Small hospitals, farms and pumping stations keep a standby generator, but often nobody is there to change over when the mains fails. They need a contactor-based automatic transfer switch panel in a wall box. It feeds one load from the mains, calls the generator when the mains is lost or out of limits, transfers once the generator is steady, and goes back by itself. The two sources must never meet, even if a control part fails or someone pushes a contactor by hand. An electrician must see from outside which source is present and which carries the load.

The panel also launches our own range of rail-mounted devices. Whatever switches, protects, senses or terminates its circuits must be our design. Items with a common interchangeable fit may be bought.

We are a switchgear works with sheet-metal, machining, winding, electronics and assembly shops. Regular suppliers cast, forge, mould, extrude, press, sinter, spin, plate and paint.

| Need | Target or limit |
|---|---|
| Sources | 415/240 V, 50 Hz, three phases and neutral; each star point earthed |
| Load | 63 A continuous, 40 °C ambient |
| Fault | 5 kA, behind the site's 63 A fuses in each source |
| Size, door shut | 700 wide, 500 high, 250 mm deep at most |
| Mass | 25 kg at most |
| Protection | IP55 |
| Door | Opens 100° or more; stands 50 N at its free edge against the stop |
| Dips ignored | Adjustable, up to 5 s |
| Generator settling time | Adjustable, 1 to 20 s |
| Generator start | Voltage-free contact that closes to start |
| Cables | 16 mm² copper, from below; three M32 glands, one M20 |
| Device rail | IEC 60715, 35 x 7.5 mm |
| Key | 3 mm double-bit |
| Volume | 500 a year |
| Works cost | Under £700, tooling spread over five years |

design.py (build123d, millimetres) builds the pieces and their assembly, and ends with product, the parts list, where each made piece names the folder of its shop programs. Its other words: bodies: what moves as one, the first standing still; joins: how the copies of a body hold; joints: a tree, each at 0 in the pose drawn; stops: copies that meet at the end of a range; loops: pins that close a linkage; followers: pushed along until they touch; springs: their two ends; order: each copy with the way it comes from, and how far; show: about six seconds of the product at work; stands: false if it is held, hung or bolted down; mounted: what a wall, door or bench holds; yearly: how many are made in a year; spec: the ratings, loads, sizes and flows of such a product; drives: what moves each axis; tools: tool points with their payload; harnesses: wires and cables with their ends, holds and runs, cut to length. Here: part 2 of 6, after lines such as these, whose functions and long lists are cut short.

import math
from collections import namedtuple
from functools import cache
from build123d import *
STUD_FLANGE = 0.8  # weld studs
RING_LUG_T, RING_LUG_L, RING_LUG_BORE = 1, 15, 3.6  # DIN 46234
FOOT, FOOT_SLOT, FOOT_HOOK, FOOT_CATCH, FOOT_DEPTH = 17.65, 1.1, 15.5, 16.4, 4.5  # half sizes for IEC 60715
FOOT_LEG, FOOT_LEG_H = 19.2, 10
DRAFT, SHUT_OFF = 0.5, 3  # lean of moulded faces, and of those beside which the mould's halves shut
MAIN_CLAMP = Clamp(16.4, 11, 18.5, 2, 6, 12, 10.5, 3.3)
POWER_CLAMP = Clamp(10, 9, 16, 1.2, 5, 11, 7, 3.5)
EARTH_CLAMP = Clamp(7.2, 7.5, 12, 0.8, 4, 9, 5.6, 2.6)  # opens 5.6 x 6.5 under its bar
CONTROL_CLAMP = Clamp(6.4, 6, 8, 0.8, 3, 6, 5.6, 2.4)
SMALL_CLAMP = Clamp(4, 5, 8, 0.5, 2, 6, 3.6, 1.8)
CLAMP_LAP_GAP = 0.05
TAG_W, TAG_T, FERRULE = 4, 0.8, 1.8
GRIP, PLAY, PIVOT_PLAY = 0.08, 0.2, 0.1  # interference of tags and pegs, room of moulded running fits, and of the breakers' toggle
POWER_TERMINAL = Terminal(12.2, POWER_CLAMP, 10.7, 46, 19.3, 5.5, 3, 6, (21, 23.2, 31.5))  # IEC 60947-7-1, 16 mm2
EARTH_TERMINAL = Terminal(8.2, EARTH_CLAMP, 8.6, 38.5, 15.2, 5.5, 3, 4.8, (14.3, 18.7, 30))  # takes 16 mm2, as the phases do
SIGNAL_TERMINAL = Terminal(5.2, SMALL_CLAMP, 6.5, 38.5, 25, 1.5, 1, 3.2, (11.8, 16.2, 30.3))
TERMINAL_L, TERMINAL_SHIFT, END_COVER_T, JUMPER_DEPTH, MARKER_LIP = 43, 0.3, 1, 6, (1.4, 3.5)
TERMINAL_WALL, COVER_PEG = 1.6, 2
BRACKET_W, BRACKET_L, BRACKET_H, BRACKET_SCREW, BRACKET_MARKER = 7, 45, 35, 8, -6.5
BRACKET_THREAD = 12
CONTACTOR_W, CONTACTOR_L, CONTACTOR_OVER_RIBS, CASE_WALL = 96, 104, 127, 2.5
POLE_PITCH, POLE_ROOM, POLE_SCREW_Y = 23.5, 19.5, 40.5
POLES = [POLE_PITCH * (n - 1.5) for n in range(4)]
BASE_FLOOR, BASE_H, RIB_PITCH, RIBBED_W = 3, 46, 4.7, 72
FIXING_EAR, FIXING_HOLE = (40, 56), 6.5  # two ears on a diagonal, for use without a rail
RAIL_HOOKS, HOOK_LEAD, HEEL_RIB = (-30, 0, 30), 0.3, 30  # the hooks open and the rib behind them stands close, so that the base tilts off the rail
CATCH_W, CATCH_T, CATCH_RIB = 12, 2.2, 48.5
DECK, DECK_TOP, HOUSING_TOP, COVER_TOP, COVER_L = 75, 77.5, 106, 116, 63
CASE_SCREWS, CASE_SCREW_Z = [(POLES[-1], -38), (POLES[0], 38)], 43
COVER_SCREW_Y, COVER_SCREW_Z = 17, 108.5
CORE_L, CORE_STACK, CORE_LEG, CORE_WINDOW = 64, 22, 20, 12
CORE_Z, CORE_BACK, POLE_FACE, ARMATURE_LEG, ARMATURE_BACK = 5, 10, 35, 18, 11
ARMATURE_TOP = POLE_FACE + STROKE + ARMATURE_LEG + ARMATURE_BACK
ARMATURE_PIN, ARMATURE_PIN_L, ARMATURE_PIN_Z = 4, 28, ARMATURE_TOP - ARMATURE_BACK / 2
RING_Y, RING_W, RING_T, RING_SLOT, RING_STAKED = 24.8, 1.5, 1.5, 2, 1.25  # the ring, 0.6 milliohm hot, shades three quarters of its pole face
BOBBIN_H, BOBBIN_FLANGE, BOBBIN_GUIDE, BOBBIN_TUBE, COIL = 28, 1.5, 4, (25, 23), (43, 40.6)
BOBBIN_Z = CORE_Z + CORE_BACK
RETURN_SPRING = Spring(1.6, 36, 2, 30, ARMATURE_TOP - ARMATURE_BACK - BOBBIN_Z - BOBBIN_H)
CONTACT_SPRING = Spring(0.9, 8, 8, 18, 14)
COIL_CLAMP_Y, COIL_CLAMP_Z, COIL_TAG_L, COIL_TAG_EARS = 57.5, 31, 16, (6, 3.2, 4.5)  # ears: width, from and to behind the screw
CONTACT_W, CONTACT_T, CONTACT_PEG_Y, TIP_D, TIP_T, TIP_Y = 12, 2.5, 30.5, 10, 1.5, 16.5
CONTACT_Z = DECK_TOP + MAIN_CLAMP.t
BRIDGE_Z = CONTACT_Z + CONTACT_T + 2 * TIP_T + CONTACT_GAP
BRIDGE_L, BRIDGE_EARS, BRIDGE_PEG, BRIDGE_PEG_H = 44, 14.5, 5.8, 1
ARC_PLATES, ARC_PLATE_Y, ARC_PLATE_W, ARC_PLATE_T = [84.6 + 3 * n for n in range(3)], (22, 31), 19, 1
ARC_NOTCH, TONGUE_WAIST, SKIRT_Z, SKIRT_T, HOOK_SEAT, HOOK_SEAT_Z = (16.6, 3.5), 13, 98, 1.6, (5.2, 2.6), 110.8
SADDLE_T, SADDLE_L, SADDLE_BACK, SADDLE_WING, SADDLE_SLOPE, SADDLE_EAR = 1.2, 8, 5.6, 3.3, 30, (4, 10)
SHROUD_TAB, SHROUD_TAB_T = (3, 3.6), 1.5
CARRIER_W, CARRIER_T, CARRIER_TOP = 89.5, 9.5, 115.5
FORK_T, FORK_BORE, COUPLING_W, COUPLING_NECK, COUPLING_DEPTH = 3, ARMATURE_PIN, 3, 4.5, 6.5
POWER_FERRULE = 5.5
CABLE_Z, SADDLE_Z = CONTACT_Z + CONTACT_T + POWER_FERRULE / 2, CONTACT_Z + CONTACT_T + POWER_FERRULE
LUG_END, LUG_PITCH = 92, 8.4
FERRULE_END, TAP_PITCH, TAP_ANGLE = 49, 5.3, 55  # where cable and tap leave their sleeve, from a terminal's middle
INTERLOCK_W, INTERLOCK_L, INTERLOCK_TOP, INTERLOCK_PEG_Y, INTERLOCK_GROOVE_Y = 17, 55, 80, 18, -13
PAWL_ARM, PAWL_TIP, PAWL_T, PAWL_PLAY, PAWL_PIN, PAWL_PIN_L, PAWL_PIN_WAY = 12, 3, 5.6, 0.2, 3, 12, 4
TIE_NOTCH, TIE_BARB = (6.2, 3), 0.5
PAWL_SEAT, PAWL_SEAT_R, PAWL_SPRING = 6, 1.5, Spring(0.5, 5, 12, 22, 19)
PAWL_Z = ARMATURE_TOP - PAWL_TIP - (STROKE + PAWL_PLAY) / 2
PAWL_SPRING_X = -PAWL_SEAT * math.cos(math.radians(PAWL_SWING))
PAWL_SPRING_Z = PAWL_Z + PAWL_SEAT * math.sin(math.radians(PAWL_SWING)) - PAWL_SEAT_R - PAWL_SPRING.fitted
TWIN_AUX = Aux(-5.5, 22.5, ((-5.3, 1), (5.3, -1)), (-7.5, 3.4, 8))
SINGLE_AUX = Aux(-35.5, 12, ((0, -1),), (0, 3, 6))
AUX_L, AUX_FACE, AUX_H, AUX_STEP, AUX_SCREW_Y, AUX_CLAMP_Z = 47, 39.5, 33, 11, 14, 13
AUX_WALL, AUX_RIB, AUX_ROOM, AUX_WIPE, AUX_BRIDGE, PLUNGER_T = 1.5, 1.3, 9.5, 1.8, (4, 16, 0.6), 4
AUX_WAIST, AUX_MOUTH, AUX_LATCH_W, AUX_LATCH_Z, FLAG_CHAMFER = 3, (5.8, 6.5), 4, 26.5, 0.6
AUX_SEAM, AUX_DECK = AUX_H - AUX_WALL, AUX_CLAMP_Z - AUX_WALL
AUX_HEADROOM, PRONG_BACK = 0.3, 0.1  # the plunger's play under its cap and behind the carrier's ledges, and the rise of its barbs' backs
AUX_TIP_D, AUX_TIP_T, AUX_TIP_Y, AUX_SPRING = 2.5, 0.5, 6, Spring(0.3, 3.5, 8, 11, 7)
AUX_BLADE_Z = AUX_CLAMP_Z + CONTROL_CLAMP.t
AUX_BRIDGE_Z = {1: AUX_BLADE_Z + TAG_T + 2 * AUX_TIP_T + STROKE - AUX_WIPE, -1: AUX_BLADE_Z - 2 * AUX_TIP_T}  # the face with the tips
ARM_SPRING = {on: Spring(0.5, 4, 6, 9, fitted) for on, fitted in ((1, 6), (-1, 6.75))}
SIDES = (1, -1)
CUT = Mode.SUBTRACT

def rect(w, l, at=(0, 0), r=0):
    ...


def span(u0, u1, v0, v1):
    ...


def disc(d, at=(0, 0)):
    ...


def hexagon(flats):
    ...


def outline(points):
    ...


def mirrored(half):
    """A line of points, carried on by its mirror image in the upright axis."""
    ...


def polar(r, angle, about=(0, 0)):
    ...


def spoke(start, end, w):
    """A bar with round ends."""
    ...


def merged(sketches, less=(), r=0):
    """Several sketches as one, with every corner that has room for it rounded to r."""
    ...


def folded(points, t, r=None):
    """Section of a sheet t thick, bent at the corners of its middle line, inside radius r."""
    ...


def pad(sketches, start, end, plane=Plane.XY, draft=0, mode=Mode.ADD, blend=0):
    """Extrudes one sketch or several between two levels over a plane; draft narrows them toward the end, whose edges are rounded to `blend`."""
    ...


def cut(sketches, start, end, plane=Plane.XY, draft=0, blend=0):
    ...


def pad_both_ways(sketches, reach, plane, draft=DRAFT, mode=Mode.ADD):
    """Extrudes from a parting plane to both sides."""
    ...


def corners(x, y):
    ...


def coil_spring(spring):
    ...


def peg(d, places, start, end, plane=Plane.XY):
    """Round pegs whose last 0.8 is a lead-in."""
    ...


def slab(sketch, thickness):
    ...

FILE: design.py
@cache
def make_ring_lug():
    """For an M5 stud; the wire leaves its barrel toward +y."""
    axis = (0, RING_LUG_T + RING_LUG_BORE / 2)
    with BuildPart() as lug:
        pad(merged([disc(10), span(-2, 2, 0, RING_LUG_L - 5)], [disc(5.3)]), 0, RING_LUG_T)
        pad(disc(RING_LUG_BORE + 1.9 * RING_LUG_T, axis), 6 - RING_LUG_L, -RING_LUG_L, Plane.XZ)
        cut(disc(RING_LUG_BORE - 0.1, axis), 6 - RING_LUG_L, -RING_LUG_L, Plane.XZ)
    return lug.part


@cache
def make_stud(d, length):
    with BuildPart() as stud:
        pad(disc(d), 0, length)
        chamfer(stud.edges().sort_by(Axis.Z)[-1], 0.6)
        pad(disc(d + 1.5), 0, STUD_FLANGE)
    return stud.part


@cache
def make_dowel(d, length):
    with BuildPart() as pin:
        pad(disc(d), 0, length)
        chamfer(pin.edges().filter_by(GeomType.CIRCLE), d / 10)
    return pin.part


@cache
def make_spring_pin(d, length):
    """ISO 8750, as it sits; free, it is 0.2 to 0.4 over its hole."""
    with BuildPart() as pin:
        add(make_dowel(d, length))
        cut(disc(0.6 * d), 0, length)
    return pin.part


# ================================================================ Screw clamps and rail terminals
def cage(clamp):
    """A strip folded to a box that the conductor enters along y, and case-hardened. The thread runs through both lapped ends, which spring apart and lock the screw."""
    x, floor, roof = (clamp.w - clamp.t) / 2, clamp.t / 2, clamp.h - clamp.t / 2
    lap = roof - clamp.t - CLAMP_LAP_GAP
    line = [(0.9 * clamp.t - x, lap), (x, lap), (x, floor), (-x, floor), (-x, roof), (x, roof)]
    with BuildPart() as box:
        pad(folded(line, clamp.t, clamp.t / 2), -clamp.l / 2, clamp.l / 2, Plane.XZ)
        cut(disc(clamp.thread), lap - floor, clamp.h)
    return box.part


def clamp_floor(clamp):
    """Width of the flat between a clamp's lower bends."""
    return clamp.w - 3 * clamp.t


@cache
def make_main_clamp():
    return cage(MAIN_CLAMP)


@cache
def make_power_clamp():
    return cage(POWER_CLAMP)


@cache
def make_earth_clamp():
    return cage(EARTH_CLAMP)


@cache
def make_control_clamp():
    return cage(CONTROL_CLAMP)


@cache
def make_small_clamp():
    return cage(SMALL_CLAMP)


def clamp_pocket(clamp, x, y, z, end):
    """Sketch, levels, plane and draft of a clamp's pocket, which widens toward the end face."""
    side = math.copysign(1, y)
    return span(x - clamp.w / 2 - 0.1, x + clamp.w / 2 + 0.1, z, z + clamp.h + 0.2), side * (clamp.l / 2 + 0.1) - y, -side * end, Plane.XZ, -DRAFT


def clamp_seat(clamp, x, y, z, end, face):
    """Pocket for a clamp, and the well in the front face that traps its screw."""
    cut(*clamp_pocket(clamp, x, y, z, end))
    cut(disc(clamp.head + 0.4, (x, y)), face, z + clamp.h, draft=DRAFT)


def foot_line(tab, hook=FOOT_HOOK):
    """Underside of a device, from the release tab over the sprung leg and the rail's recess to the fixed hook."""
    return [(-FOOT_LEG, FOOT_LEG_H), (-FOOT_LEG, -2.5), (-tab, -2.5), (-tab, -FOOT_DEPTH), (-FOOT - 0.6, -FOOT_DEPTH),
            (-FOOT_CATCH, -FOOT_SLOT - 0.6), (-FOOT_CATCH, -FOOT_SLOT), (-FOOT, -FOOT_SLOT), (-FOOT, FOOT_LEG_H), (-FOOT_CATCH, FOOT_LEG_H), (-FOOT_CATCH, 0),
            (FOOT, 0), (FOOT, -FOOT_SLOT), (hook, -FOOT_SLOT), (hook, -2.5), (FOOT - 0.6, -FOOT_DEPTH), (FOOT + 2.5, -FOOT_DEPTH), (FOOT + 2.5, 0)]


def bar_z(kind):
    return kind.cage_z + kind.clamp.t + kind.wire


def bar_length(kind):
    return 2 * kind.span + kind.clamp.l + 2


def bar_width(kind):
    return kind.clamp.w - 2 * kind.clamp.t - 0.4


def terminal_crown(kind):
    """Half the outline of a terminal from the wire's entry over the marker's groove to the top."""
    end, (_, sill, lintel), (near, far, floor), (t, h) = TERMINAL_L / 2, terminal_entry(kind), kind.groove, MARKER_LIP
    crown = min(kind.span + kind.clamp.l / 2 + 1.8, near - 0.9)
    return [(end, sill - 0.5), (min(end, far + t), lintel + 0.3), (far + t, floor - 1), (far + t, floor + h), (far, floor + h), (far, floor),
            (near, floor), (near, kind.top - (near - crown) / 2), (crown, kind.top)]


def jumper_channel(kind):
    """Width of the channel between the two screws."""
    return min(6, 2 * kind.span - kind.clamp.l - 2.8)


def terminal_outline(kind):
    end, edge = TERMINAL_L / 2, jumper_channel(kind) / 2
    top = [(end, FOOT_LEG_H), *terminal_crown(kind), (edge, kind.top), (edge, kind.top - JUMPER_DEPTH)]
    return outline(foot_line(end) + [(end, 0)] + mirrored(top)[1:])


def terminal_wells(kind):
    """Plan and floor of the two screwdriver wells and of the shaft for a jumper."""
    heads = bar_z(kind) + kind.bar_t + kind.clamp.screw + kind.clamp.head_h + PLAY
    return [([disc(kind.well, (TERMINAL_SHIFT, side * kind.span)) for side in SIDES], heads),
            (rect(0.7 * kind.pitch - 1, jumper_channel(kind) - 0.4, r=1), kind.top - JUMPER_DEPTH - TERMINAL_WALL)]


def terminal_entry(kind):
    """Back, sill and lintel of the wires' ways in."""
    return TERMINAL_SHIFT - kind.clamp.w / 2 - 0.1, bar_z(kind) - 1.3 * kind.wire - 1.3, bar_z(kind) + 0.3 * kind.wire + 1.2


def partition_slit(kind):
    """Sketch, levels, plane and draft of the slit for a plate between neighbouring jumpers."""
    reach = kind.span - kind.clamp.l / 2 + 0.6
    return span(-reach, reach, kind.top - JUMPER_DEPTH - 2, kind.top + 2), kind.pitch / 2, 0.4 * kind.pitch, Plane.YZ, SHUT_OFF


def terminal_body(kind):
    """Feed-through terminal, open toward +x, where its neighbour or an end cover shuts it."""
    c, half, end, wall = kind.clamp, kind.pitch / 2, TERMINAL_L / 2, TERMINAL_WALL
    inner, outer, cellar = kind.span - c.l / 2 - 0.2, kind.span + c.l / 2 + 0.2, kind.cage_z - 2 - wall
    (back, sill, lintel), wells, shoulder = terminal_entry(kind), terminal_wells(kind), kind.groove[0] - wall
    rooms = [span(side * inner, side * outer, cellar + wall, wells[0][1]) for side in SIDES]
    entries = [span(side * kind.span, side * (end + 1), sill, lintel) for side in SIDES]
    cores = [span(-wall / 2, wall - FOOT_CATCH, wall, cellar), span(wall / 2, FOOT_CATCH - wall, wall, cellar), span(FOOT_CATCH, end - wall, wall, cellar),
             span(wall - inner, inner - wall, cellar + wall, bar_z(kind) - wall), span(wall - inner, inner - wall, bar_z(kind) + 0.3, wells[1][1])]
    if cellar > FOOT_LEG_H + 2 + wall:
        cores.append(span(-FOOT_CATCH, wall - end, FOOT_LEG_H + 2, cellar))
    if shoulder > outer + wall:
        cores += [span(side * (outer + wall), side * shoulder, lintel + wall + 0.3, kind.top - 1.5 * wall) for side in SIDES]
    elif kind.groove[2] > lintel + 3 * wall:
        cores += [span(side * (outer + 1.2), side * kind.groove[1], lintel + 1.2, kind.groove[2] - 1.2) for side in SIDES]
    with BuildPart() as body:
        pad(terminal_outline(kind), half, -half, Plane.YZ, DRAFT)
        chamfer(body.faces().sort_by(Axis.X)[0].edges(), 0.25)
        cut([span(side * (end + 0.3), side * 2 * end, 0, kind.top) for side in SIDES], -half, -0.1 * half, Plane.YZ, DRAFT)
        cut([*rooms, merged(cores, r=0.6)], half, back, Plane.YZ, DRAFT)
        cut(entries, half, back, Plane.YZ, SHUT_OFF)
        cut(span(-bar_length(kind) / 2 - 0.1, bar_length(kind) / 2 + 0.1, bar_z(kind), bar_z(kind) + kind.bar_t + 0.1), TERMINAL_SHIFT - bar_width(kind) / 2, half, Plane.YZ, -DRAFT)
        cut(*partition_slit(kind))
        for plan, floor in wells:
            cut(plan, kind.top, floor - 0.2, draft=DRAFT)
    return body.part


def terminal_bar(kind):
    return slab(rect(bar_width(kind), bar_length(kind), r=kind.bar_t / 2), kind.bar_t)


def end_cover(kind):
    """Its pegs sit in the corners of the terminal's two lower pockets."""
    inset = TERMINAL_WALL + COVER_PEG / 2 + 0.05
    with BuildPart() as cover:
        pad(outline(mirrored([(TERMINAL_L / 2, 0), *terminal_crown(kind)[:2], *terminal_crown(kind)[-3:]])), -END_COVER_T / 2, END_COVER_T / 2, Plane.YZ)
        peg(COVER_PEG, [(side * (FOOT_CATCH - inset), z) for side in SIDES for z in (inset, kind.cage_z - 2 - inset)], 0, -3, Plane.YZ)
    return cover.part


@cache
def make_power_terminal():
    return terminal_body(POWER_TERMINAL)


@cache
def make_signal_terminal():
    return terminal_body(SIGNAL_TERMINAL)


@cache
def make_earth_terminal():
    return terminal_body(EARTH_TERMINAL)


@cache
def make_power_bar():
    return terminal_bar(POWER_TERMINAL)


@cache
def make_signal_bar():
    return terminal_bar(SIGNAL_TERMINAL)


@cache
def make_earth_bar():
    return terminal_bar(EARTH_TERMINAL)


@cache
def make_power_end_cover():
    return end_cover(POWER_TERMINAL)


@cache
def make_signal_end_cover():
    return end_cover(SIGNAL_TERMINAL)


def bracket_outline():
    end = BRACKET_L / 2
    top = [(end, FOOT_LEG_H), (end, 22), (19, 22), (19, 28), (12.8, 28), (12.3, BRACKET_H), (1.5, BRACKET_H), (1.5, BRACKET_H - 9)]
    return merged([outline(foot_line(end) + [(end, 0)] + mirrored(top)[1:])], [rect(2, 3, (BRACKET_MARKER, BRACKET_H))])


@cache
def make_end_bracket():
    """Its screw bears on the rail's floor and draws hook and catch up against the lips."""
    half, end, roof = BRACKET_W / 2, BRACKET_L / 2, BRACKET_H - 1.5
    cores = [span(-15, 4.2, 1.6, 11), span(-15, 4.2, 12.5, 20.5), span(-17.5, 4.2, 22, 24.5), span(11.8, end - 1.6, 1.6, 20.5), span(-16.5, 1.5 - end, FOOT_LEG_H + 2, 20.5),
             span(-17.5, -3, 24, 26.5), span(-10.8, -3, 24, roof - 1.4), span(-10.8, -9, 24, roof), span(2.7, 4.2, 24, roof), span(11.8, 17.5, 22, 26.5)]
    with BuildPart() as bracket:
        pad(bracket_outline(), half, -half, Plane.YZ, DRAFT)
        chamfer(bracket.faces().sort_by(Axis.X)[0].edges(), 0.25)
        cut(merged(cores, r=0.6), half, 1.5 - half, Plane.YZ, DRAFT)
        cut(disc(4, (0, BRACKET_SCREW)), -1, BRACKET_THREAD)
        cut(disc(4.8, (0, BRACKET_SCREW)), BRACKET_H, BRACKET_THREAD, draft=DRAFT)
    return bracket.part


# ================================================================ Contactor
def screw_wells(grown=0):
    """Plan of the two corner wells in which the case screws sit."""
    x, y = map(abs, CASE_SCREWS[0])
    return merged([span(side * (x - 4.4 - grown), side * (CONTACTOR_W / 2 - CASE_WALL + grown), -side * (y - 4.4 - grown), -side * (CONTACTOR_L / 2 - CASE_WALL + grown))
                   for side in SIDES], r=1.5)


def base_room():
    return merged([rect(CONTACTOR_W - 2 * CASE_WALL, CONTACTOR_L - 2 * CASE_WALL)], [screw_wells(1.8)], 1.5)


@cache
def make_contactor_base():
    w, l, end, terminals = CONTACTOR_W, CONTACTOR_L, CONTACTOR_OVER_RIBS / 2, (-POLE_PITCH, POLE_PITCH)
    with BuildPart() as base:
        pad(rect(w, l, r=2), BASE_H, 0, draft=DRAFT)
        # Ribbed ends; the upper one carries the coil terminals, the lower one lets a screwdriver down to the catch
        pad(outline(mirrored([(end, 0), (end, BASE_FLOOR - 0.2), (l / 2 + 0.5, BASE_FLOOR), (l / 2 + 0.5, BASE_H)])), -RIBBED_W / 2, RIBBED_W / 2, Plane.YZ)
        cut(span(1 - RIB_PITCH, RIB_PITCH - 1, -end, -l / 2 - 2), 0, BASE_FLOOR)
        for side, ribs in ((-1, (*range(-7, 0), *range(1, 8))), (1, (-7, *range(-3, 4), 7))):
            pad([span(n * RIB_PITCH - 0.95, n * RIB_PITCH + 0.95, 1, BASE_H - 4) for n in ribs], -side * l / 2, -side * end, Plane.XZ, 1)
        ears = [Vector(FIXING_EAR) * side for side in SIDES]
        pad([spoke((at.X, 0.8 * at.Y), at, 9.6) for at in ears], BASE_FLOOR - 0.2, 0, draft=1)
        cut([disc(FIXING_HOLE, at) for at in ears], 0, BASE_FLOOR, draft=1)
        pad([outline((x + u, y) for u, y in mirrored([(5.1, l / 2), (4.9, end)])) for x in terminals], 1, BASE_H)
        cut([rect(6.6, end - l / 2 - 2.2, (x, (end + l / 2 - 2.2) / 2), 1) for x in terminals], 0, COIL_CLAMP_Z - 2, draft=DRAFT)
        cut(base_room(), BASE_H, BASE_FLOOR, draft=DRAFT, blend=0.8)
        cut([rect(6.6, 4.6, (x, l / 2 - CASE_WALL), 1) for x in terminals], BASE_H, COIL_CLAMP_Z + 4, draft=DRAFT)
        # Seat of the core
        pad(rect(CORE_STACK + 4.4, CORE_L + 4.4), BASE_FLOOR, BOBBIN_Z - 1, draft=DRAFT)
        cut(rect(CORE_STACK + 0.4, CORE_L + 0.4), BOBBIN_Z - 1, BASE_FLOOR, draft=DRAFT)
        for x in terminals:
            clamp_seat(CONTROL_CLAMP, x, COIL_CLAMP_Y, COIL_CLAMP_Z, end, BASE_H)
            cut(rect(TAG_W - GRIP, TAG_T, (x, COIL_CLAMP_Z + CONTROL_CLAMP.t + TAG_T / 2)), 4 - l / 2, -COIL_CLAMP_Y, Plane.XZ)
            cut(rect(COIL_TAG_EARS[0] + PLAY, TAG_T, (x, COIL_CLAMP_Z + CONTROL_CLAMP.t + TAG_T / 2)), COIL_TAG_EARS[2] - COIL_CLAMP_Y, -COIL_CLAMP_Y, Plane.XZ)
        # Foot for the IEC 60715 rail: three fixed hooks under windows, and the guide of the catch
        pad([span(3 - w / 2, w / 2 - 3, y, y + CASE_WALL) for y in (HEEL_RIB, FOOT, -CATCH_RIB - CASE_WALL)], 0, -5)
        pad(span(3 - w / 2, w / 2 - 3, -FOOT, -FOOT - CASE_WALL), 0, -FOOT_SLOT)
        pad(rect(CATCH_W + 2 * CASE_WALL, CASE_WALL, (0, -FOOT - 1.5 * CASE_WALL)), 0, -5)
        cut([span(x - 8, x + 8, FOOT_HOOK - 0.5, FOOT) for x in RAIL_HOOKS], 0, BASE_FLOOR)
        for x in RAIL_HOOKS:
            pad(outline([(FOOT, -FOOT_SLOT), (FOOT_HOOK, -FOOT_SLOT - HOOK_LEAD), (FOOT_HOOK, -5), (FOOT, -5)]), x - 7.5, x + 7.5, Plane.YZ)
        cut(span(-(CATCH_W + PLAY) / 2, (CATCH_W + PLAY) / 2, -FOOT_SLOT - CATCH_T, 0.1 - FOOT_SLOT), FOOT, l / 2, Plane.XZ)
        # Wells of the two case screws, with a register for the housing's bosses
        cut(screw_wells(), -5, CASE_SCREW_Z, draft=DRAFT, blend=0.5)
        cut([disc(3.8, at) for at in CASE_SCREWS], CASE_SCREW_Z, BASE_H)
        cut([disc(7.3, at) for at in CASE_SCREWS], BASE_H - 1.5, BASE_H)
    return base.part


@cache
def make_rail_catch():
    """Slid nose first through both guides. Its spring, set into the slot afterwards, bears on the base's rib and draws the grip against it."""
    neck, top, seat = CATCH_RIB + CASE_WALL, -FOOT_SLOT, ARM_SPRING[-1].fitted - CATCH_RIB
    half_slot, under = (ARM_SPRING[-1].d + PLAY) / 2, top - CATCH_T
    with BuildPart() as catch:
        pad(outline([(-FOOT_HOOK, top), (-FOOT_HOOK, top - 0.4), (-FOOT, under), (-neck, under), (-neck, top)]), -CATCH_W / 2, CATCH_W / 2, Plane.YZ)
        pad(rect(18, 11, (0, -neck - 5.5), 1.5), top, under)
        cut(rect(8, 2.5, (0, -neck - 7)), top, under)
        cut(merged([span(-half_slot, half_slot, seat, -CATCH_RIB - 0.5)], [span(-0.9, 0.9, seat, seat - 2.5)]), top, under)
    return catch.part


@cache
def make_core_pad():
    return slab(rect(CORE_STACK, CORE_L, r=1), CORE_Z - BASE_FLOOR)


def e_stack(leg, back):
    """E laminations with the back toward -z. Their pole faces, on z = 0, are ground flat within 0.01, so that the sealed gap is 0.02 at most."""
    with BuildPart() as stack:
        pad(span(-CORE_L / 2, CORE_L / 2, -leg - back, 0), -CORE_STACK / 2, CORE_STACK / 2, Plane.YZ)
        windows = [span(side * CORE_LEG / 2, side * (CORE_LEG / 2 + CORE_WINDOW), -leg, 0) for side in SIDES]
        cut(windows, -CORE_STACK / 2, CORE_STACK / 2, Plane.YZ)
    return stack.part


def ring_slot():
    """The dovetail in an outer pole face, standing on its floor."""
    return Pos(RING_Y, 0) * outline(mirrored([(RING_W / 2 + 0.2, 0), (RING_W / 2 + 0.05, RING_SLOT)]))


@cache
def make_fixed_core():
    with BuildPart() as core:
        add(e_stack(POLE_FACE - BOBBIN_Z, CORE_BACK))
        cut([Pos((side - 1) * RING_Y, -RING_SLOT) * ring_slot() for side in SIDES], -CORE_STACK / 2, CORE_STACK / 2, Plane.YZ)
        cut(rect(CORE_STACK, CORE_LEG), 0, -0.2)  # air gap against remanence
    return core.part


@cache
def make_armature():
    with BuildPart() as armature:
        add(e_stack(ARMATURE_LEG, ARMATURE_BACK))
        cut(disc(ARMATURE_PIN, (0, -ARMATURE_LEG - ARMATURE_BACK / 2)), -CORE_STACK / 2, CORE_STACK / 2, Plane.YZ)
    return armature.part


def shading_ring_blank():
    inner, outer = RING_Y + RING_W / 2, CORE_L / 2 + 0.05
    with BuildPart() as ring:
        pad(rect(CORE_STACK + 0.1 + 2 * RING_W, outer - inner + 2 * RING_W, (0, (inner + outer) / 2), 1), 0, RING_T)
        cut(rect(CORE_STACK + 0.1, outer - inner, (0, (inner + outer) / 2)), 0, RING_T)
    return ring.part


@cache
def make_shading_ring():
    """Its inner side is staked down until it fills the core's dovetail."""
    with BuildPart() as ring:
        add(shading_ring_blank())
        pad(ring_slot(), -CORE_STACK / 2, CORE_STACK / 2, Plane.YZ)
        cut(rect(CORE_STACK, 2 * RING_W, (0, RING_Y)), RING_STAKED, RING_SLOT)
    return ring.part


@cache
def make_bobbin():
    """Tube and flanges fall away toward both jaws of the mould. Four tabs guide the armature's middle leg over its whole stroke."""
    (a, b), slope = (size / 2 for size in BOBBIN_TUBE), math.tan(math.radians(DRAFT))
    reach, low, high, top = COIL[0] / 2, BOBBIN_FLANGE, BOBBIN_H - BOBBIN_FLANGE, BOBBIN_H + BOBBIN_GUIDE
    with BuildPart() as bobbin:
        pad(rect(COIL[0], CORE_LEG + 2 * CORE_WINDOW - 1.2, r=3), 0, BOBBIN_H)
        pad_both_ways(span(-CORE_L / 2, CORE_L / 2, low, high), reach, Plane.YZ, -DRAFT, CUT)
        with BuildSketch() as section:
            add(outline([(0, -b), (a, a * slope - b), (a, b - a * slope), (0, b), (-a, b - a * slope), (-a, a * slope - b)]))
            fillet([v for v in section.vertices() if abs(v.X) > 1], 1.5)
        extrude(amount=BOBBIN_H)
        pad(disc(RETURN_SPRING.d + 3), BOBBIN_H, BOBBIN_H + 2, draft=2)  # seat of the return spring
        cut(disc(RETURN_SPRING.d + 0.4), BOBBIN_H + 2, BOBBIN_H, draft=2)
        pad([rect(2 * a + 0.4, b), rect(a, 2 * b + 0.4)], BOBBIN_H, top, draft=1)
        for mouth in (0, top):
            cut(rect(CORE_STACK + 0.7, CORE_LEG + 0.7, r=0.5), mouth, top / 2, draft=DRAFT)
    return bobbin.part


@cache
def make_coil():
    with BuildPart() as coil:
        pad(rect(*COIL, r=10), BOBBIN_FLANGE, BOBBIN_H - BOBBIN_FLANGE)
        cut(rect(*BOBBIN_TUBE, r=1.5), 0, BOBBIN_H)
    return coil.part


@cache
def make_coil_tag():
    """Pressed through the base's wall, where the clamp traps its ears; the coil's lead is soldered into its eye."""
    across, near, far = COIL_TAG_EARS
    with BuildPart() as tag:
        pad([span(-TAG_W / 2, TAG_W / 2, -COIL_TAG_L, CONTROL_CLAMP.l / 2), span(-across / 2, across / 2, -far, -near)], 0, TAG_T)
        chamfer(tag.edges().filter_by(Axis.Z).group_by(Axis.Y)[0], 0.8)
        cut(disc(1.2, (0, 2 - COIL_TAG_L)), 0, TAG_T)
    return tag.part


@cache
def make_return_spring():
    return coil_spring(RETURN_SPRING)


@cache
def make_contact_spring():
    return coil_spring(CONTACT_SPRING)


def lug_windows():
    return [rect(10, PAWL_T + 4, (side * CONTACTOR_W / 2, 0)) for side in SIDES]


@cache
def make_contactor_housing():
    """Covers the magnet; on its deck lie the four pole rooms between their barriers."""
    w, l = CONTACTOR_W, CONTACTOR_L
    with BuildPart() as housing:
        pad(rect(w, l, r=2), BASE_H, HOUSING_TOP, draft=DRAFT)
        cut([span(-w, w, side * (l / 2 - CASE_WALL), side * l) for side in SIDES], HOUSING_TOP, DECK_TOP, draft=DRAFT)
        cut(rect(w - 2 * CASE_WALL, l - 2 * CASE_WALL, r=1.5), BASE_H, DECK, draft=DRAFT, blend=0.8)
        cut([rect(POLE_ROOM + 0.5, l, (x, 0)) for x in POLES], HOUSING_TOP, DECK_TOP, draft=DRAFT, blend=0.8)
        # Beds of the fixed contacts: curbs take the screw's torque, a ribbed peg the cable's pull. Ribs keep the arc plates off the bridge
        inner, flank = POLE_SCREW_Y - MAIN_CLAMP.l / 2 - 0.1, CONTACT_W / 2 + 0.15
        for start, top in ((flank - 1.3, CONTACT_Z), (flank, CONTACT_Z + 1)):
            pad([span(x + a * start, x + a * (flank + 1.2), side * 10, side * inner) for x in POLES for a in SIDES for side in SIDES], DECK_TOP, top)
        pad([rect(1.5, 2 * (inner - CONTACT_PEG_Y), (x, side * CONTACT_PEG_Y)) for x in POLES for side in SIDES], DECK_TOP, CONTACT_Z)
        peg(3 + GRIP, [(x, side * CONTACT_PEG_Y) for x in POLES for side in SIDES], DECK_TOP, CONTACT_Z + CONTACT_T)
        front = ARC_PLATE_Y[0] - PLAY
        pad([span(x + a * ARC_NOTCH[0] / 2, x + a * (POLE_ROOM / 2 + 0.5), side * (front - 1.6), side * front) for x in POLES for a in SIDES for side in SIDES],
            DECK_TOP, BRIDGE_Z + CONTACT_T, draft=DRAFT)
        # Bosses for the cover's screws and the shrouds' pegs
        screws, pegs = [(0, side * COVER_SCREW_Y) for side in SIDES], corners(POLE_PITCH, POLE_SCREW_Y)
        pad([disc(6.6, at) for at in screws + pegs], DECK_TOP, HOUSING_TOP, draft=DRAFT)
        cut([disc(2.3, at) for at in screws], HOUSING_TOP, HOUSING_TOP - 9)
        cut([disc(3, at) for at in pegs], HOUSING_TOP, HOUSING_TOP - 7)
        cut([disc(3.4, at) for at in screws + pegs], DECK, HOUSING_TOP - 11, draft=1)
        # Bosses for the case screws, and ribs that hold the bobbin down
        pad([disc(7.7, at) for at in CASE_SCREWS], DECK, BASE_H - 1.5, draft=DRAFT)
        cut([disc(2.9, at) for at in CASE_SCREWS], BASE_H - 1.5, BASE_H + 11, draft=DRAFT)
        cut([disc(4, at) for at in CASE_SCREWS], DECK_TOP, BASE_H + 14, draft=1)
        pad([rect(2.6, 8, at) for at in corners(20.3, 14)], DECK, BOBBIN_Z + BOBBIN_H, draft=DRAFT)
        # Guide of the carrier, windows at its lugs, notches for the interlock
        cut(rect(CARRIER_W + 0.85, CARRIER_T + 0.85), HOUSING_TOP, DECK - 1, draft=DRAFT)
        cut(lug_windows(), BASE_H, DECK, draft=SHUT_OFF)
        cut([rect(8, TIE_NOTCH[0], at) for at in corners(w / 2, INTERLOCK_PEG_Y)], BASE_H, BASE_H + TIE_NOTCH[1])
    return housing.part


@cache
def make_carrier():
    """Carries the bridges in four windows. Its flange stops under the deck; its front edge shows in the cover."""
    half, t, roof = CARRIER_W / 2, CARRIER_T / 2, BRIDGE_Z + CONTACT_T + CONTACT_SPRING.fitted
    waist, ears, cheek = CONTACT_W / 2 + 0.15, BRIDGE_EARS / 2 + 0.2, CORE_STACK / 2 + 0.1
    window = mirrored([(waist, BRIDGE_Z), (waist, BRIDGE_Z + 6), (ears, BRIDGE_Z + 6), (ears, roof)])
    pockets = [span(max(x - 10.5, 2.5 - half), min(x + 10.5, half - 2.5), DECK + 0.5, BRIDGE_Z - 2.5) for x in POLES]
    pockets += [span(max(x - 9.5, 2.5 - half), min(x + 9.5, half - 2.5), roof + 2, CARRIER_TOP - 2.5) for x in POLES]
    pockets += [span(x - 1.6, x + 1.6, BRIDGE_Z, roof) for x in (-POLE_PITCH, 0, POLE_PITCH)]
    kept = [rect(COUPLING_W + 5, 2 * COUPLING_DEPTH, (block.x, CARRIER_TOP)) for block in (TWIN_AUX, SINGLE_AUX)]
    with BuildPart() as carrier:
        pad_both_ways(span(-half, half, ARMATURE_TOP + 1, CARRIER_TOP), t, Plane.XZ)
        pad_both_ways(span(-half, half, ARMATURE_TOP, DECK), 8, Plane.XZ)
        pad_both_ways(span(0.5 - CONTACTOR_W / 2, CONTACTOR_W / 2 - 0.5, ARMATURE_TOP, DECK), PAWL_T / 2 + 0.2, Plane.XZ)  # lugs for the interlock
        for side in SIDES:
            cut(merged(pockets, kept, 0.8), side * t, side * 1.25, Plane.XZ, 1, 0.6)
        pad_both_ways([outline((x + u, z) for u, z in window) for x in POLES], t, Plane.XZ, -DRAFT, CUT)
        pad([disc(6, (x, 0)) for x in POLES], roof + 0.4, roof - 1.2, draft=15)
        # Fork for the armature
        pad_both_ways([span(side * cheek, side * (cheek + FORK_T), ARMATURE_TOP + 1, ARMATURE_PIN_Z - 4.5) for side in SIDES], 6, Plane.XZ)
        cut(disc(FORK_BORE, (0, ARMATURE_PIN_Z)), -half, half, Plane.YZ)
        # Sockets by which it drives the auxiliary blocks, and notches in its front edge
        socket = mirrored([(COUPLING_W / 2, -1), (COUPLING_W / 2, COUPLING_NECK), (COUPLING_W / 2 + 0.6, COUPLING_NECK), (COUPLING_W / 2 + 0.6, COUPLING_DEPTH)])
        pad_both_ways([outline((block.x + x, CARRIER_TOP - z) for x, z in socket) for block in (TWIN_AUX, SINGLE_AUX)], t, Plane.XZ, -DRAFT, CUT)
        cut([rect(6, 3.6, at) for at in corners(POLE_PITCH + 1, t)], CARRIER_TOP, CARRIER_TOP - 3)
    return carrier.part


def bridge_outline():
    with BuildSketch() as sketch:
        RectangleRounded(BRIDGE_EARS, BRIDGE_L, 2)
        add([rect(4, CARRIER_T + 0.3, (side * (CONTACT_W / 2 + 2), 0), 0.4) for side in SIDES], mode=CUT)
    return sketch.sketch


@cache
def make_bridge():
    """Its waist rides in the carrier's window; the half-sheared peg centres the spring."""
    with BuildPart() as bridge:
        pad(bridge_outline(), 0, CONTACT_T)
        pad(disc(BRIDGE_PEG), CONTACT_T, CONTACT_T + BRIDGE_PEG_H)
        cut(disc(BRIDGE_PEG), 0, BRIDGE_PEG_H)
    return bridge.part


@cache
def make_fixed_contact():
    """The clamp slides over its tail as far as the shoulder."""
    start, shoulder, end = TIP_Y - 6, POLE_SCREW_Y - MAIN_CLAMP.l / 2, POLE_SCREW_Y + MAIN_CLAMP.l / 2
    with BuildPart() as contact:
        pad(rect(CONTACT_W, shoulder - start, (0, (start + shoulder) / 2)), 0, CONTACT_T)
        pad(rect(clamp_floor(MAIN_CLAMP), end - shoulder, (0, POLE_SCREW_Y)), 0, CONTACT_T)
        ends = contact.edges().filter_by(Axis.Z).group_by(Axis.Y)
        fillet(ends[0] + ends[-1], 1.5)
        cut(disc(3, (0, CONTACT_PEG_Y)), 0, CONTACT_T)
    return contact.part


@cache
def make_clamp_saddle():
    """Lies between screw and conductor, across the whole clamp. Its wings gather the conductor under the screw; its ears keep it in the clamp."""
    t, (ear_w, ear_h), knee = SADDLE_T / 2, SADDLE_EAR, (SADDLE_BACK / 2, SADDLE_T / 2)
    ear = MAIN_CLAMP.l / 2 + PLAY + t
    with BuildPart() as saddle:
        pad(folded(mirrored([tuple(polar(SADDLE_WING, -SADDLE_SLOPE, knee))[:2], knee]), SADDLE_T), -SADDLE_L / 2, SADDLE_L / 2, Plane.XZ)
        pad(folded(mirrored([(ear, ear_h), (ear, t)]), SADDLE_T), -ear_w / 2, ear_w / 2, Plane.YZ)
    return saddle.part


def contact_tip(d, t):
    with BuildPart() as tip:
        pad(disc(d), 0, t)
        chamfer(tip.edges().sort_by(Axis.Z)[-1], t / 5)
    return tip.part


@cache
def make_contact_tip():
    """Silver tin oxide on a back of fine silver, which the braze wets."""
    return contact_tip(TIP_D, TIP_T)


@cache
def make_arc_plate():
    """Lies across the arc, which its notch draws in and the stack splits. Its prongs are pressed onto a tongue of the arc cover."""
    (front, back), (mouth, depth), half = ARC_PLATE_Y, ARC_NOTCH, ARC_PLATE_W / 2
    prong, root = (TONGUE_WAIST - GRIP) / 2, COVER_L / 2 - CASE_WALL
    with BuildPart() as plate:
        pad(merged([outline(mirrored([(1, front + depth), (mouth / 2, front), (half, front), (half, back), (prong, back), (prong, root)]))], r=0.3), 0, ARC_PLATE_T)
    return plate.part


def tab_notches():
    return [rect(*(size + 2 * PLAY for size in SHROUD_TAB), at) for at in corners(POLE_PITCH, COVER_L / 2)]


def plate_notches():
    return [span(x + a * TONGUE_WAIST / 2, x + a * POLE_ROOM / 2, z, z + ARC_PLATE_T + 0.05) for x in POLES for a in SIDES for z in ARC_PLATES]


def hook_seats(blocks):
    """Plan of the seats for the auxiliary blocks' hooks, and section of the tunnels through which a blade frees them."""
    return ([rect(*HOOK_SEAT, (block.x, side * (AUX_L - HOOK_SEAT[1]) / 2)) for block in blocks for side in SIDES],
            [span(block.x - HOOK_SEAT[0] / 2, block.x + HOOK_SEAT[0] / 2, HOOK_SEAT_Z, COVER_TOP - CASE_WALL) for block in blocks])


def arc_cover(blocks):
    """Its tongues shut the arc rooms, carry the arc plates and hold the fixed contacts on their pegs. Its skirts lap the carrier over the whole stroke."""
    w, l, ceiling, slot = CONTACTOR_W - 1, COVER_L, COVER_TOP - CASE_WALL, CARRIER_T / 2 + 0.3
    screws, (seats, tunnels) = [(0, side * COVER_SCREW_Y) for side in SIDES], hook_seats(blocks)
    with BuildPart() as cover:
        pad(rect(w, l, r=1), HOUSING_TOP, COVER_TOP, draft=1)
        chamfer(cover.edges().group_by(Axis.Z)[-1], 0.5)
        rooms = [span(x - POLE_ROOM / 2 - 0.25, x + POLE_ROOM / 2 + 0.25, side * (slot + SKIRT_T), side * (l / 2 - CASE_WALL)) for x in POLES for side in SIDES]
        cut(merged(rooms, r=1.2), HOUSING_TOP, ceiling, draft=1, blend=0.8)
        pad([rect(POLE_ROOM, 2 * (slot + SKIRT_T), (x, 0)) for x in POLES], HOUSING_TOP, SKIRT_Z, draft=DRAFT)
        tongues = [rect(POLE_ROOM, CASE_WALL, (x, side * (l - CASE_WALL) / 2)) for x in POLES for side in SIDES]
        pad(tongues, HOUSING_TOP, CONTACT_Z + CONTACT_T, draft=DRAFT)
        cut(plate_notches(), -l, l, Plane.XZ)
        cut(tab_notches(), HOUSING_TOP, HOUSING_TOP + SHROUD_TAB_T + PLAY, draft=SHUT_OFF)
        vents = [rect(2, l + 2, (x + step, 0)) for x in POLES for step in (-3, 3)]
        cut(vents, CONTACT_Z + CONTACT_T, BRIDGE_Z + 4, draft=DRAFT)
        # Blind seats for the auxiliary blocks' hooks
        for side in SIDES:
            pad([span(block.x - 4.2, block.x + 4.2, side * (AUX_L / 2 - 4.2), side * (l / 2 - 1)) for block in blocks], ceiling, HOOK_SEAT_Z - 1.5, draft=1)
            cut(tunnels, side * (HOOK_SEAT[1] - AUX_L / 2), -side * l / 2, Plane.XZ, -DRAFT)
        cut(seats, ceiling, COVER_TOP)
        pad([disc(9, at) for at in screws], ceiling, HOUSING_TOP, draft=1)
        cut([disc(6.2, at) for at in screws], COVER_TOP, COVER_SCREW_Z, draft=1)
        cut([disc(3.2, at) for at in screws], HOUSING_TOP, COVER_SCREW_Z)
        cut(rect(CARRIER_W + 0.6, 2 * slot), SKIRT_Z, COVER_TOP, draft=DRAFT)
        # Key recesses, and the edges of the marker fields
        cut([rect(3, 1.4, at) for x in (19, 30) for at in corners(x, 9)], COVER_TOP, COVER_TOP - 1)
        cut([*(rect(w, 0.6, (0, y)) for y in (-15.5, 26)), span(POLE_PITCH + 0.7, POLE_PITCH + 1.3, 13, 26)], COVER_TOP, COVER_TOP - 0.4)
    return cover.part


@cache
def make_arc_cover():
    return arc_cover((TWIN_AUX, SINGLE_AUX))


@cache
def make_generator_arc_cover():
    return arc_cover((TWIN_AUX,))

@cache
def make_terminal_shroud():
    w, near, far, top = CONTACTOR_W - 1, COVER_L / 2 + 0.1, CONTACTOR_L / 2, HOUSING_TOP + CASE_WALL
    with BuildPart() as shroud:
        pad(span(-w / 2, w / 2, near, far), HOUSING_TOP, top)
        chamfer(shroud.edges().group_by(Axis.Z)[-1].sort_by(Axis.Y)[-1], 1.2)
        pad(span(-w / 2, w / 2, far - 2.3, far), HOUSING_TOP, DECK_TOP + 0.2, draft=DRAFT)
        # Ribs keep the clamps on the contacts' tails
        ribs = [span(x + a * 6.3, x + a * 8.3, POLE_SCREW_Y + MAIN_CLAMP.l / 2, far - 1) for x in POLES for a in SIDES]
        pad(ribs, HOUSING_TOP, DECK_TOP + 6, draft=DRAFT)
        cut([rect(12, 8, (x, far)) for x in POLES], DECK_TOP, CABLE_Z + 6, draft=1)
        cut([disc(8, (x, POLE_SCREW_Y)) for x in POLES], HOUSING_TOP, top)
        # Two tabs lie under the arc cover; six-sided pegs crush their edges in the housing's bosses
        pad([rect(*SHROUD_TAB, (side * POLE_PITCH, COVER_L / 2)) for side in SIDES], HOUSING_TOP, HOUSING_TOP + SHROUD_TAB_T, draft=SHUT_OFF)
        pegs = [Pos(side * POLE_PITCH, POLE_SCREW_Y) * hexagon((3 + GRIP) * math.cos(math.radians(30))) for side in SIDES]
        pad(pegs, HOUSING_TOP, HOUSING_TOP - 5.2)
        pad(pegs, HOUSING_TOP - 5.2, HOUSING_TOP - 6, draft=25)
    return shroud.part


@cache
def make_twin_lug():
    """Pin lug for two cables, under its shrink sleeve."""
    neck = CONTACTOR_L / 2 + 1.5
    with BuildPart() as lug:
        pad(rect(6, POWER_FERRULE, r=1), -POLE_SCREW_Y + 5, -neck, Plane.XZ)
        for y, w, h in ((neck, 8.6, 8), (neck + 14, 8.6, 8), (neck + 21, 14.5, 9), (LUG_END, 18, 9.6)):
            with BuildSketch(Plane.XZ.offset(-y)):
                SlotOverall(w, h)
        loft(ruled=True)
    return lug.part


@cache
def make_twin_ferrule():
    """A source cable and its control tap, square-crimped in one tube, under their shrink sleeve. All are drawn as one"""
    kind, neck = POWER_TERMINAL, bar_length(POWER_TERMINAL) / 2 + 1.5
    with BuildPart() as ferrule:
        pad(rect(kind.wire, kind.wire, r=1), kind.clamp.l / 2 - kind.span, -neck, Plane.XZ)
        for y, w, h in ((neck, 8.2, 7.6), (neck + 6, 8.6, 7.6), (neck + 11, 12, 9), (neck + 19, 12, 9), (neck + 23, 11.4, 8.2), (FERRULE_END, 11.4, 8.2)):
            with BuildSketch(Plane.XZ.offset(-y)):
                with Locations(polar((w - h) / 2, TAP_ANGLE)):
                    SlotOverall(w, h, rotation=TAP_ANGLE)
        loft(ruled=True)
    return ferrule.part


# ================================================================ Mechanical interlock
def barb_slots():
    """Sketches and levels of the slots that free the outer ribs and form the backs of their barbs."""
    reach, edge = INTERLOCK_W / 2 + CASE_WALL + 0.15, INTERLOCK_PEG_Y + TIE_NOTCH[0] / 2
    return [span(-reach, reach, side * (edge - 0.2), side * (edge + 1.2)) for side in SIDES], BASE_H - 1.2, BASE_H + TIE_NOTCH[1] + 0.2


def interlock_moulding():
    half, end, floor, cheek = INTERLOCK_W / 2, INTERLOCK_L / 2 - CASE_WALL, PAWL_SPRING_Z, PAWL_PIN_L / 2 - 0.5
    with BuildPart() as frame:
        pad_both_ways(merged([span(-INTERLOCK_L / 2, INTERLOCK_L / 2, BASE_H - 1.2, INTERLOCK_TOP)], [rect(2, 1.6, (INTERLOCK_GROOVE_Y, INTERLOCK_TOP))], 1.5), half, Plane.YZ)
        for side in SIDES:
            cut(merged([span(a * cheek, a * end, BASE_H + 1, INTERLOCK_TOP - CASE_WALL) for a in SIDES], r=1.2), side * half, side * 1.25, Plane.YZ, 1, 0.8)
        # Pairs of ribs stand out into the notches of both contactors. The outer ones spring, and their barbs behind the walls tie the pair together
        pad_both_ways([rect(1.8, 3, (a * INTERLOCK_PEG_Y + b * 2.2, BASE_H + 1.45)) for a in SIDES for b in SIDES], half + CASE_WALL, Plane.YZ)
        wall, edge = half + CASE_WALL, INTERLOCK_PEG_Y + TIE_NOTCH[0] / 2
        barb = [(wall - 0.5, edge - 1.6), (wall - 0.5, edge + TIE_BARB), (wall + 0.6, edge + TIE_BARB), (wall + 2.2, edge - 0.5), (wall + 2.2, edge - 1.6)]
        pad([outline((a * x, b * y) for x, y in barb) for a in SIDES for b in SIDES], BASE_H + PLAY, BASE_H + TIE_NOTCH[1] - 0.3)
        cut(*barb_slots(), draft=DRAFT)
        for side in SIDES:
            cut([rect(2.7, 4, (a * INTERLOCK_PEG_Y, BASE_H)) for a in SIDES], side * 1.25, side * half, Plane.YZ, -DRAFT)
        pad_both_ways(span(-PAWL_T / 2 - 0.1, PAWL_T / 2 + 0.1, floor + 0.05, INTERLOCK_TOP - CASE_WALL), half, Plane.YZ, -DRAFT, CUT)
        pad(disc(3.9, (PAWL_SPRING_X, 0)), floor - 0.2, floor + 1.2, draft=15)
        # Windows in the webs let drill and pin pass
        pad_both_ways([rect(end - cheek - 0.4, PAWL_PIN_WAY + 1, (a * (end + cheek) / 2, PAWL_Z)) for a in SIDES], half, Plane.YZ, -1, CUT)
    return frame.part


@cache
def make_interlock_frame():
    end = INTERLOCK_L / 2
    with BuildPart() as frame:
        add(interlock_moulding())
        cut(disc(PAWL_PIN, (0, PAWL_Z)), -PAWL_PIN_L / 2, PAWL_PIN_L / 2, Plane.XZ)
        cut(disc(PAWL_PIN_WAY, (0, PAWL_Z)), -end, -end / 2, Plane.XZ)
    return frame.part


@cache
def make_interlock_pawl():
    """A wing lies under each carrier's lug: while one carrier holds its wing down, the other wing blocks the second."""
    with BuildPart() as pawl:
        wings = outline(mirrored([(2, -0.5), (PAWL_ARM, -0.5), (PAWL_ARM, 1.8), (8, 1.8), (2, 4)]))
        pad([wings, disc(5.6)] + [disc(2 * PAWL_TIP, (side * PAWL_ARM, 0)) for side in SIDES], -PAWL_T / 2, PAWL_T / 2, Plane.XZ)
        pad(disc(2 * PAWL_SEAT_R, (-PAWL_SEAT, 0)), -PAWL_T / 2, PAWL_T / 2, Plane.XZ)
        pad(disc(3.6, (-PAWL_SEAT, 0)), 0, -PAWL_SEAT_R - 1.5, draft=20)
        cut([disc(PAWL_PIN + PLAY)] + [disc(2.4, (side * PAWL_ARM, 0)) for side in SIDES], -PAWL_T, PAWL_T, Plane.XZ)
    return pawl.part


@cache
def make_pawl_spring():
    return coil_spring(PAWL_SPRING)


# ================================================================ Auxiliary contact blocks
def aux_skirt(block):
    """Plan and ceiling of the hollows under the steps and under the deck."""
    w = block.w - 2 * AUX_WALL
    return [(rect(w, AUX_L - 2 * AUX_WALL, r=0.8), AUX_STEP - AUX_WALL), (rect(w, AUX_FACE - 2 * AUX_WALL, r=0.8), AUX_DECK)]


def aux_windows(block):
    """In each end wall: the wires' mouths, and over them the windows for the cap's latches."""
    (w, h), half = AUX_MOUTH, AUX_LATCH_W / 2 + PLAY
    return [hole for x, _ in block.poles for hole in (span(x - w / 2, x + w / 2, AUX_CLAMP_Z + 0.3, AUX_CLAMP_Z + h), span(x - half, x + half, AUX_LATCH_Z - 2, AUX_LATCH_Z))]


def aux_case(block):
    """Open to the front: the plunger's room lies between the clamps' cells, and each contact's waist sits in a slot of the wall between them."""
    w, end, near, far = block.w, AUX_L / 2 - 0.1, AUX_ROOM + AUX_RIB, AUX_FACE / 2 - AUX_RIB
    hook = [(end - 1.3, 1), (end, 1), (end, -CASE_WALL), (end + 0.7, -CASE_WALL), (end + 0.7, -CASE_WALL - 0.5), (end - 0.4, -CASE_WALL - 2.5), (end - 1.3, -CASE_WALL - 2.5)]
    inside, flank, ends = w / 2 - AUX_WALL, CONTROL_CLAMP.w / 2 + 0.25, [(x, side) for x, _ in block.poles for side in SIDES]
    barriers = [span(-AUX_RIB / 2, AUX_RIB / 2, side * (PLUNGER_T / 2 + 0.25), side * end) for side in SIDES] * (len(block.poles) - 1)
    rails = [span(a * (inside - AUX_RIB), a * w, side * (PLUNGER_T / 2 + 0.25), side * (PLUNGER_T / 2 + 0.25 + AUX_RIB)) for a in SIDES for side in SIDES]
    guides = [span(x + a * flank, x + a * (flank + 1.6), side * (AUX_SCREW_Y - 0.5), side * (AUX_SCREW_Y + 0.5)) for x, side in ends for a in SIDES]
    guides += [span(x + a * (flank - 0.5), x + a * (flank + 1.6), side * (AUX_SCREW_Y + CONTROL_CLAMP.l / 2 + 0.25), side * end) for x, side in ends for a in SIDES]
    with BuildPart() as case:
        pad(rect(w, AUX_L, r=0.8), 0, AUX_SEAM, draft=DRAFT)
        cut([span(-w, w, side * AUX_FACE / 2, side * AUX_L) for side in SIDES], AUX_SEAM, AUX_STEP, draft=DRAFT, blend=0.5)
        for plan, ceiling in aux_skirt(block):
            cut(plan, 0, ceiling, draft=DRAFT)
        cut(merged([span(-inside, inside, -AUX_ROOM, AUX_ROOM)], barriers or rails, 0.5), AUX_SEAM, AUX_DECK, draft=DRAFT)
        cut(merged([span(-inside, inside, side * near, side * far) for side in SIDES], barriers + guides, 0.4), AUX_SEAM, AUX_CLAMP_Z, draft=DRAFT)
        cut([rect(AUX_WAIST, 2 * AUX_RIB, (x, side * (near - AUX_RIB / 2))) for x, side in ends], AUX_BLADE_Z, AUX_SEAM, draft=-1)
        cut(aux_windows(block), far - 0.3, AUX_L, Plane.XZ)
        cut(aux_windows(block), 0.3 - far, -AUX_L, Plane.XZ)
        for side in SIDES:
            pad(outline((side * y, z) for y, z in hook), -2.5, 2.5, Plane.YZ)
            cut([span(a * 2.5, a * 3.5, side * (end - 2), side * (end + 1)) for a in SIDES], 0, AUX_STEP - 3)
    return case.part


def aux_cap(block):
    """Traps the screws. Its tongues hold the contacts down in their slots, and its latches catch in the end walls."""
    flag_x, flag_w, flag_l = block.flag
    face, ends = AUX_FACE / 2 - AUX_RIB - 0.1, [(x, side) for x, _ in block.poles for side in SIDES]
    latch = [(-1.1, AUX_SEAM), (0, AUX_SEAM), (0, AUX_LATCH_Z), (0.55, AUX_LATCH_Z), (0.55, AUX_LATCH_Z - 0.4), (-0.2, AUX_LATCH_Z - 1.6), (-0.9, AUX_LATCH_Z - 1.6)]
    with BuildPart() as cap:
        pad(rect(block.w - 0.4, AUX_FACE, r=0.6), AUX_SEAM, AUX_H, draft=2, blend=0.3)
        pad([rect(AUX_WAIST, AUX_RIB + 0.1, (x, side * (AUX_ROOM + AUX_RIB / 2))) for x, side in ends], AUX_SEAM, AUX_BLADE_Z + TAG_T, draft=DRAFT)
        for x, side in ends:
            pad(outline((side * (face + y), z) for y, z in latch), x - AUX_LATCH_W / 2, x + AUX_LATCH_W / 2, Plane.YZ)
        cut([rect(flag_w + 0.3, flag_l + 0.3, (flag_x, 0)), *(disc(CONTROL_CLAMP.head - 0.2, (x, side * AUX_SCREW_Y)) for x, side in ends)], AUX_SEAM, AUX_H, draft=-2)
    return cap.part


def aux_plunger(block):
    """Its two prongs snap into the carrier. Their nearly square backs bear the make contact's spring, and give to a firm pull by hand.
    Its flag, chamfered to find the window, shows while the contactor is open."""
    half, t, foot, top = block.w / 2 - AUX_WALL - 0.4, PLUNGER_T / 2, CARRIER_TOP - COVER_TOP, AUX_SEAM - AUX_HEADROOM
    flag_x, flag_w, flag_l = block.flag
    waist, back = AUX_BRIDGE[0] / 2 + 0.1, COUPLING_NECK + AUX_HEADROOM
    prong = [(-0.9, 0), (-0.05, 0), (-0.05, back), (0.4, back + PRONG_BACK), (0.4, COUPLING_NECK + 0.6), (-0.2, COUPLING_DEPTH - 0.3), (-0.9, COUPLING_DEPTH - 0.3)]
    pockets = [span(-1.2, 1.2, foot + 2, AUX_H - 4.5)] * (len(block.poles) - 1)
    with BuildPart() as plunger:
        pad(span(-half, half, foot, top), -t, t, Plane.XZ)
        pad_both_ways(Pos(flag_x, AUX_H) * outline(mirrored([(flag_w / 2, -3), (flag_w / 2, -FLAG_CHAMFER), (flag_w / 2 - FLAG_CHAMFER, 0)])), flag_l / 2, Plane.XZ)
        cut([outline([(side * (flag_l / 2 - FLAG_CHAMFER), AUX_H), (side * flag_l / 2, AUX_H), (side * flag_l / 2, AUX_H - FLAG_CHAMFER)]) for side in SIDES], -block.w, block.w, Plane.YZ)
        pad([outline((side * (COUPLING_W / 2 + x), foot - z) for x, z in prong) for side in SIDES], -t, t, Plane.XZ)
        for x, makes in block.poles:
            sill = AUX_BRIDGE_Z[makes] + (0 if makes > 0 else AUX_WIPE)
            seat = AUX_BRIDGE_Z[makes] + makes * (AUX_BRIDGE[2] + AUX_SPRING.fitted)
            cut([span(x - waist, x + waist, sill, seat), span(x - waist - 0.6, x + waist + 0.6, seat - makes * 3.5, seat)], -t, t, Plane.XZ)
            pad(disc(2.6, (x, 0)), seat, seat - makes * 0.8, draft=15)
            pockets += [span(x - 2.6, x + 2.6, low, high) for low, high in ((foot + 1.3, min(sill, seat) - 1.3), (max(sill, seat) + 1.3, AUX_H - 4.5)) if high > low]
        for side in SIDES:
            cut(merged(pockets, r=0.5), side * t, side * 0.8, Plane.XZ, 2)
    return plunger.part


@cache
def make_twin_aux_case():
    return aux_case(TWIN_AUX)


@cache
def make_single_aux_case():
    return aux_case(SINGLE_AUX)


@cache
def make_twin_aux_cap():
    return aux_cap(TWIN_AUX)


@cache
def make_single_aux_cap():
    return aux_cap(SINGLE_AUX)


@cache
def make_twin_aux_plunger():
    return aux_plunger(TWIN_AUX)


@cache
def make_single_aux_plunger():
    return aux_plunger(SINGLE_AUX)


@cache
def make_aux_bridge():
    w, l, t = AUX_BRIDGE
    with BuildPart() as bridge:
        pad(rect(w + 1.2, l, r=0.6), 0, t)
        cut([rect(2, PLUNGER_T + 0.2, (side * (w / 2 + 1), 0), 0.3) for side in SIDES], 0, t)
    return bridge.part


@cache
def make_aux_blade():
    start, end, wall = AUX_TIP_Y - 2 - AUX_SCREW_Y, CONTROL_CLAMP.l / 2, AUX_ROOM + AUX_RIB / 2 - AUX_SCREW_Y
    waist = [rect(2, AUX_RIB + 0.9, (side * (AUX_WAIST / 2 + 1), wall), 0.3) for side in SIDES]
    return slab(merged([rect(TAG_W, end - start, (0, (start + end) / 2), 0.5)], waist), TAG_T)


@cache
def make_aux_tip():
    return contact_tip(AUX_TIP_D, AUX_TIP_T)


@cache
def make_aux_spring():
    return coil_spring(AUX_SPRING)


# ================================================================ Voltage monitors and timer
def module_face(module):
    return module.steps[-1][1]
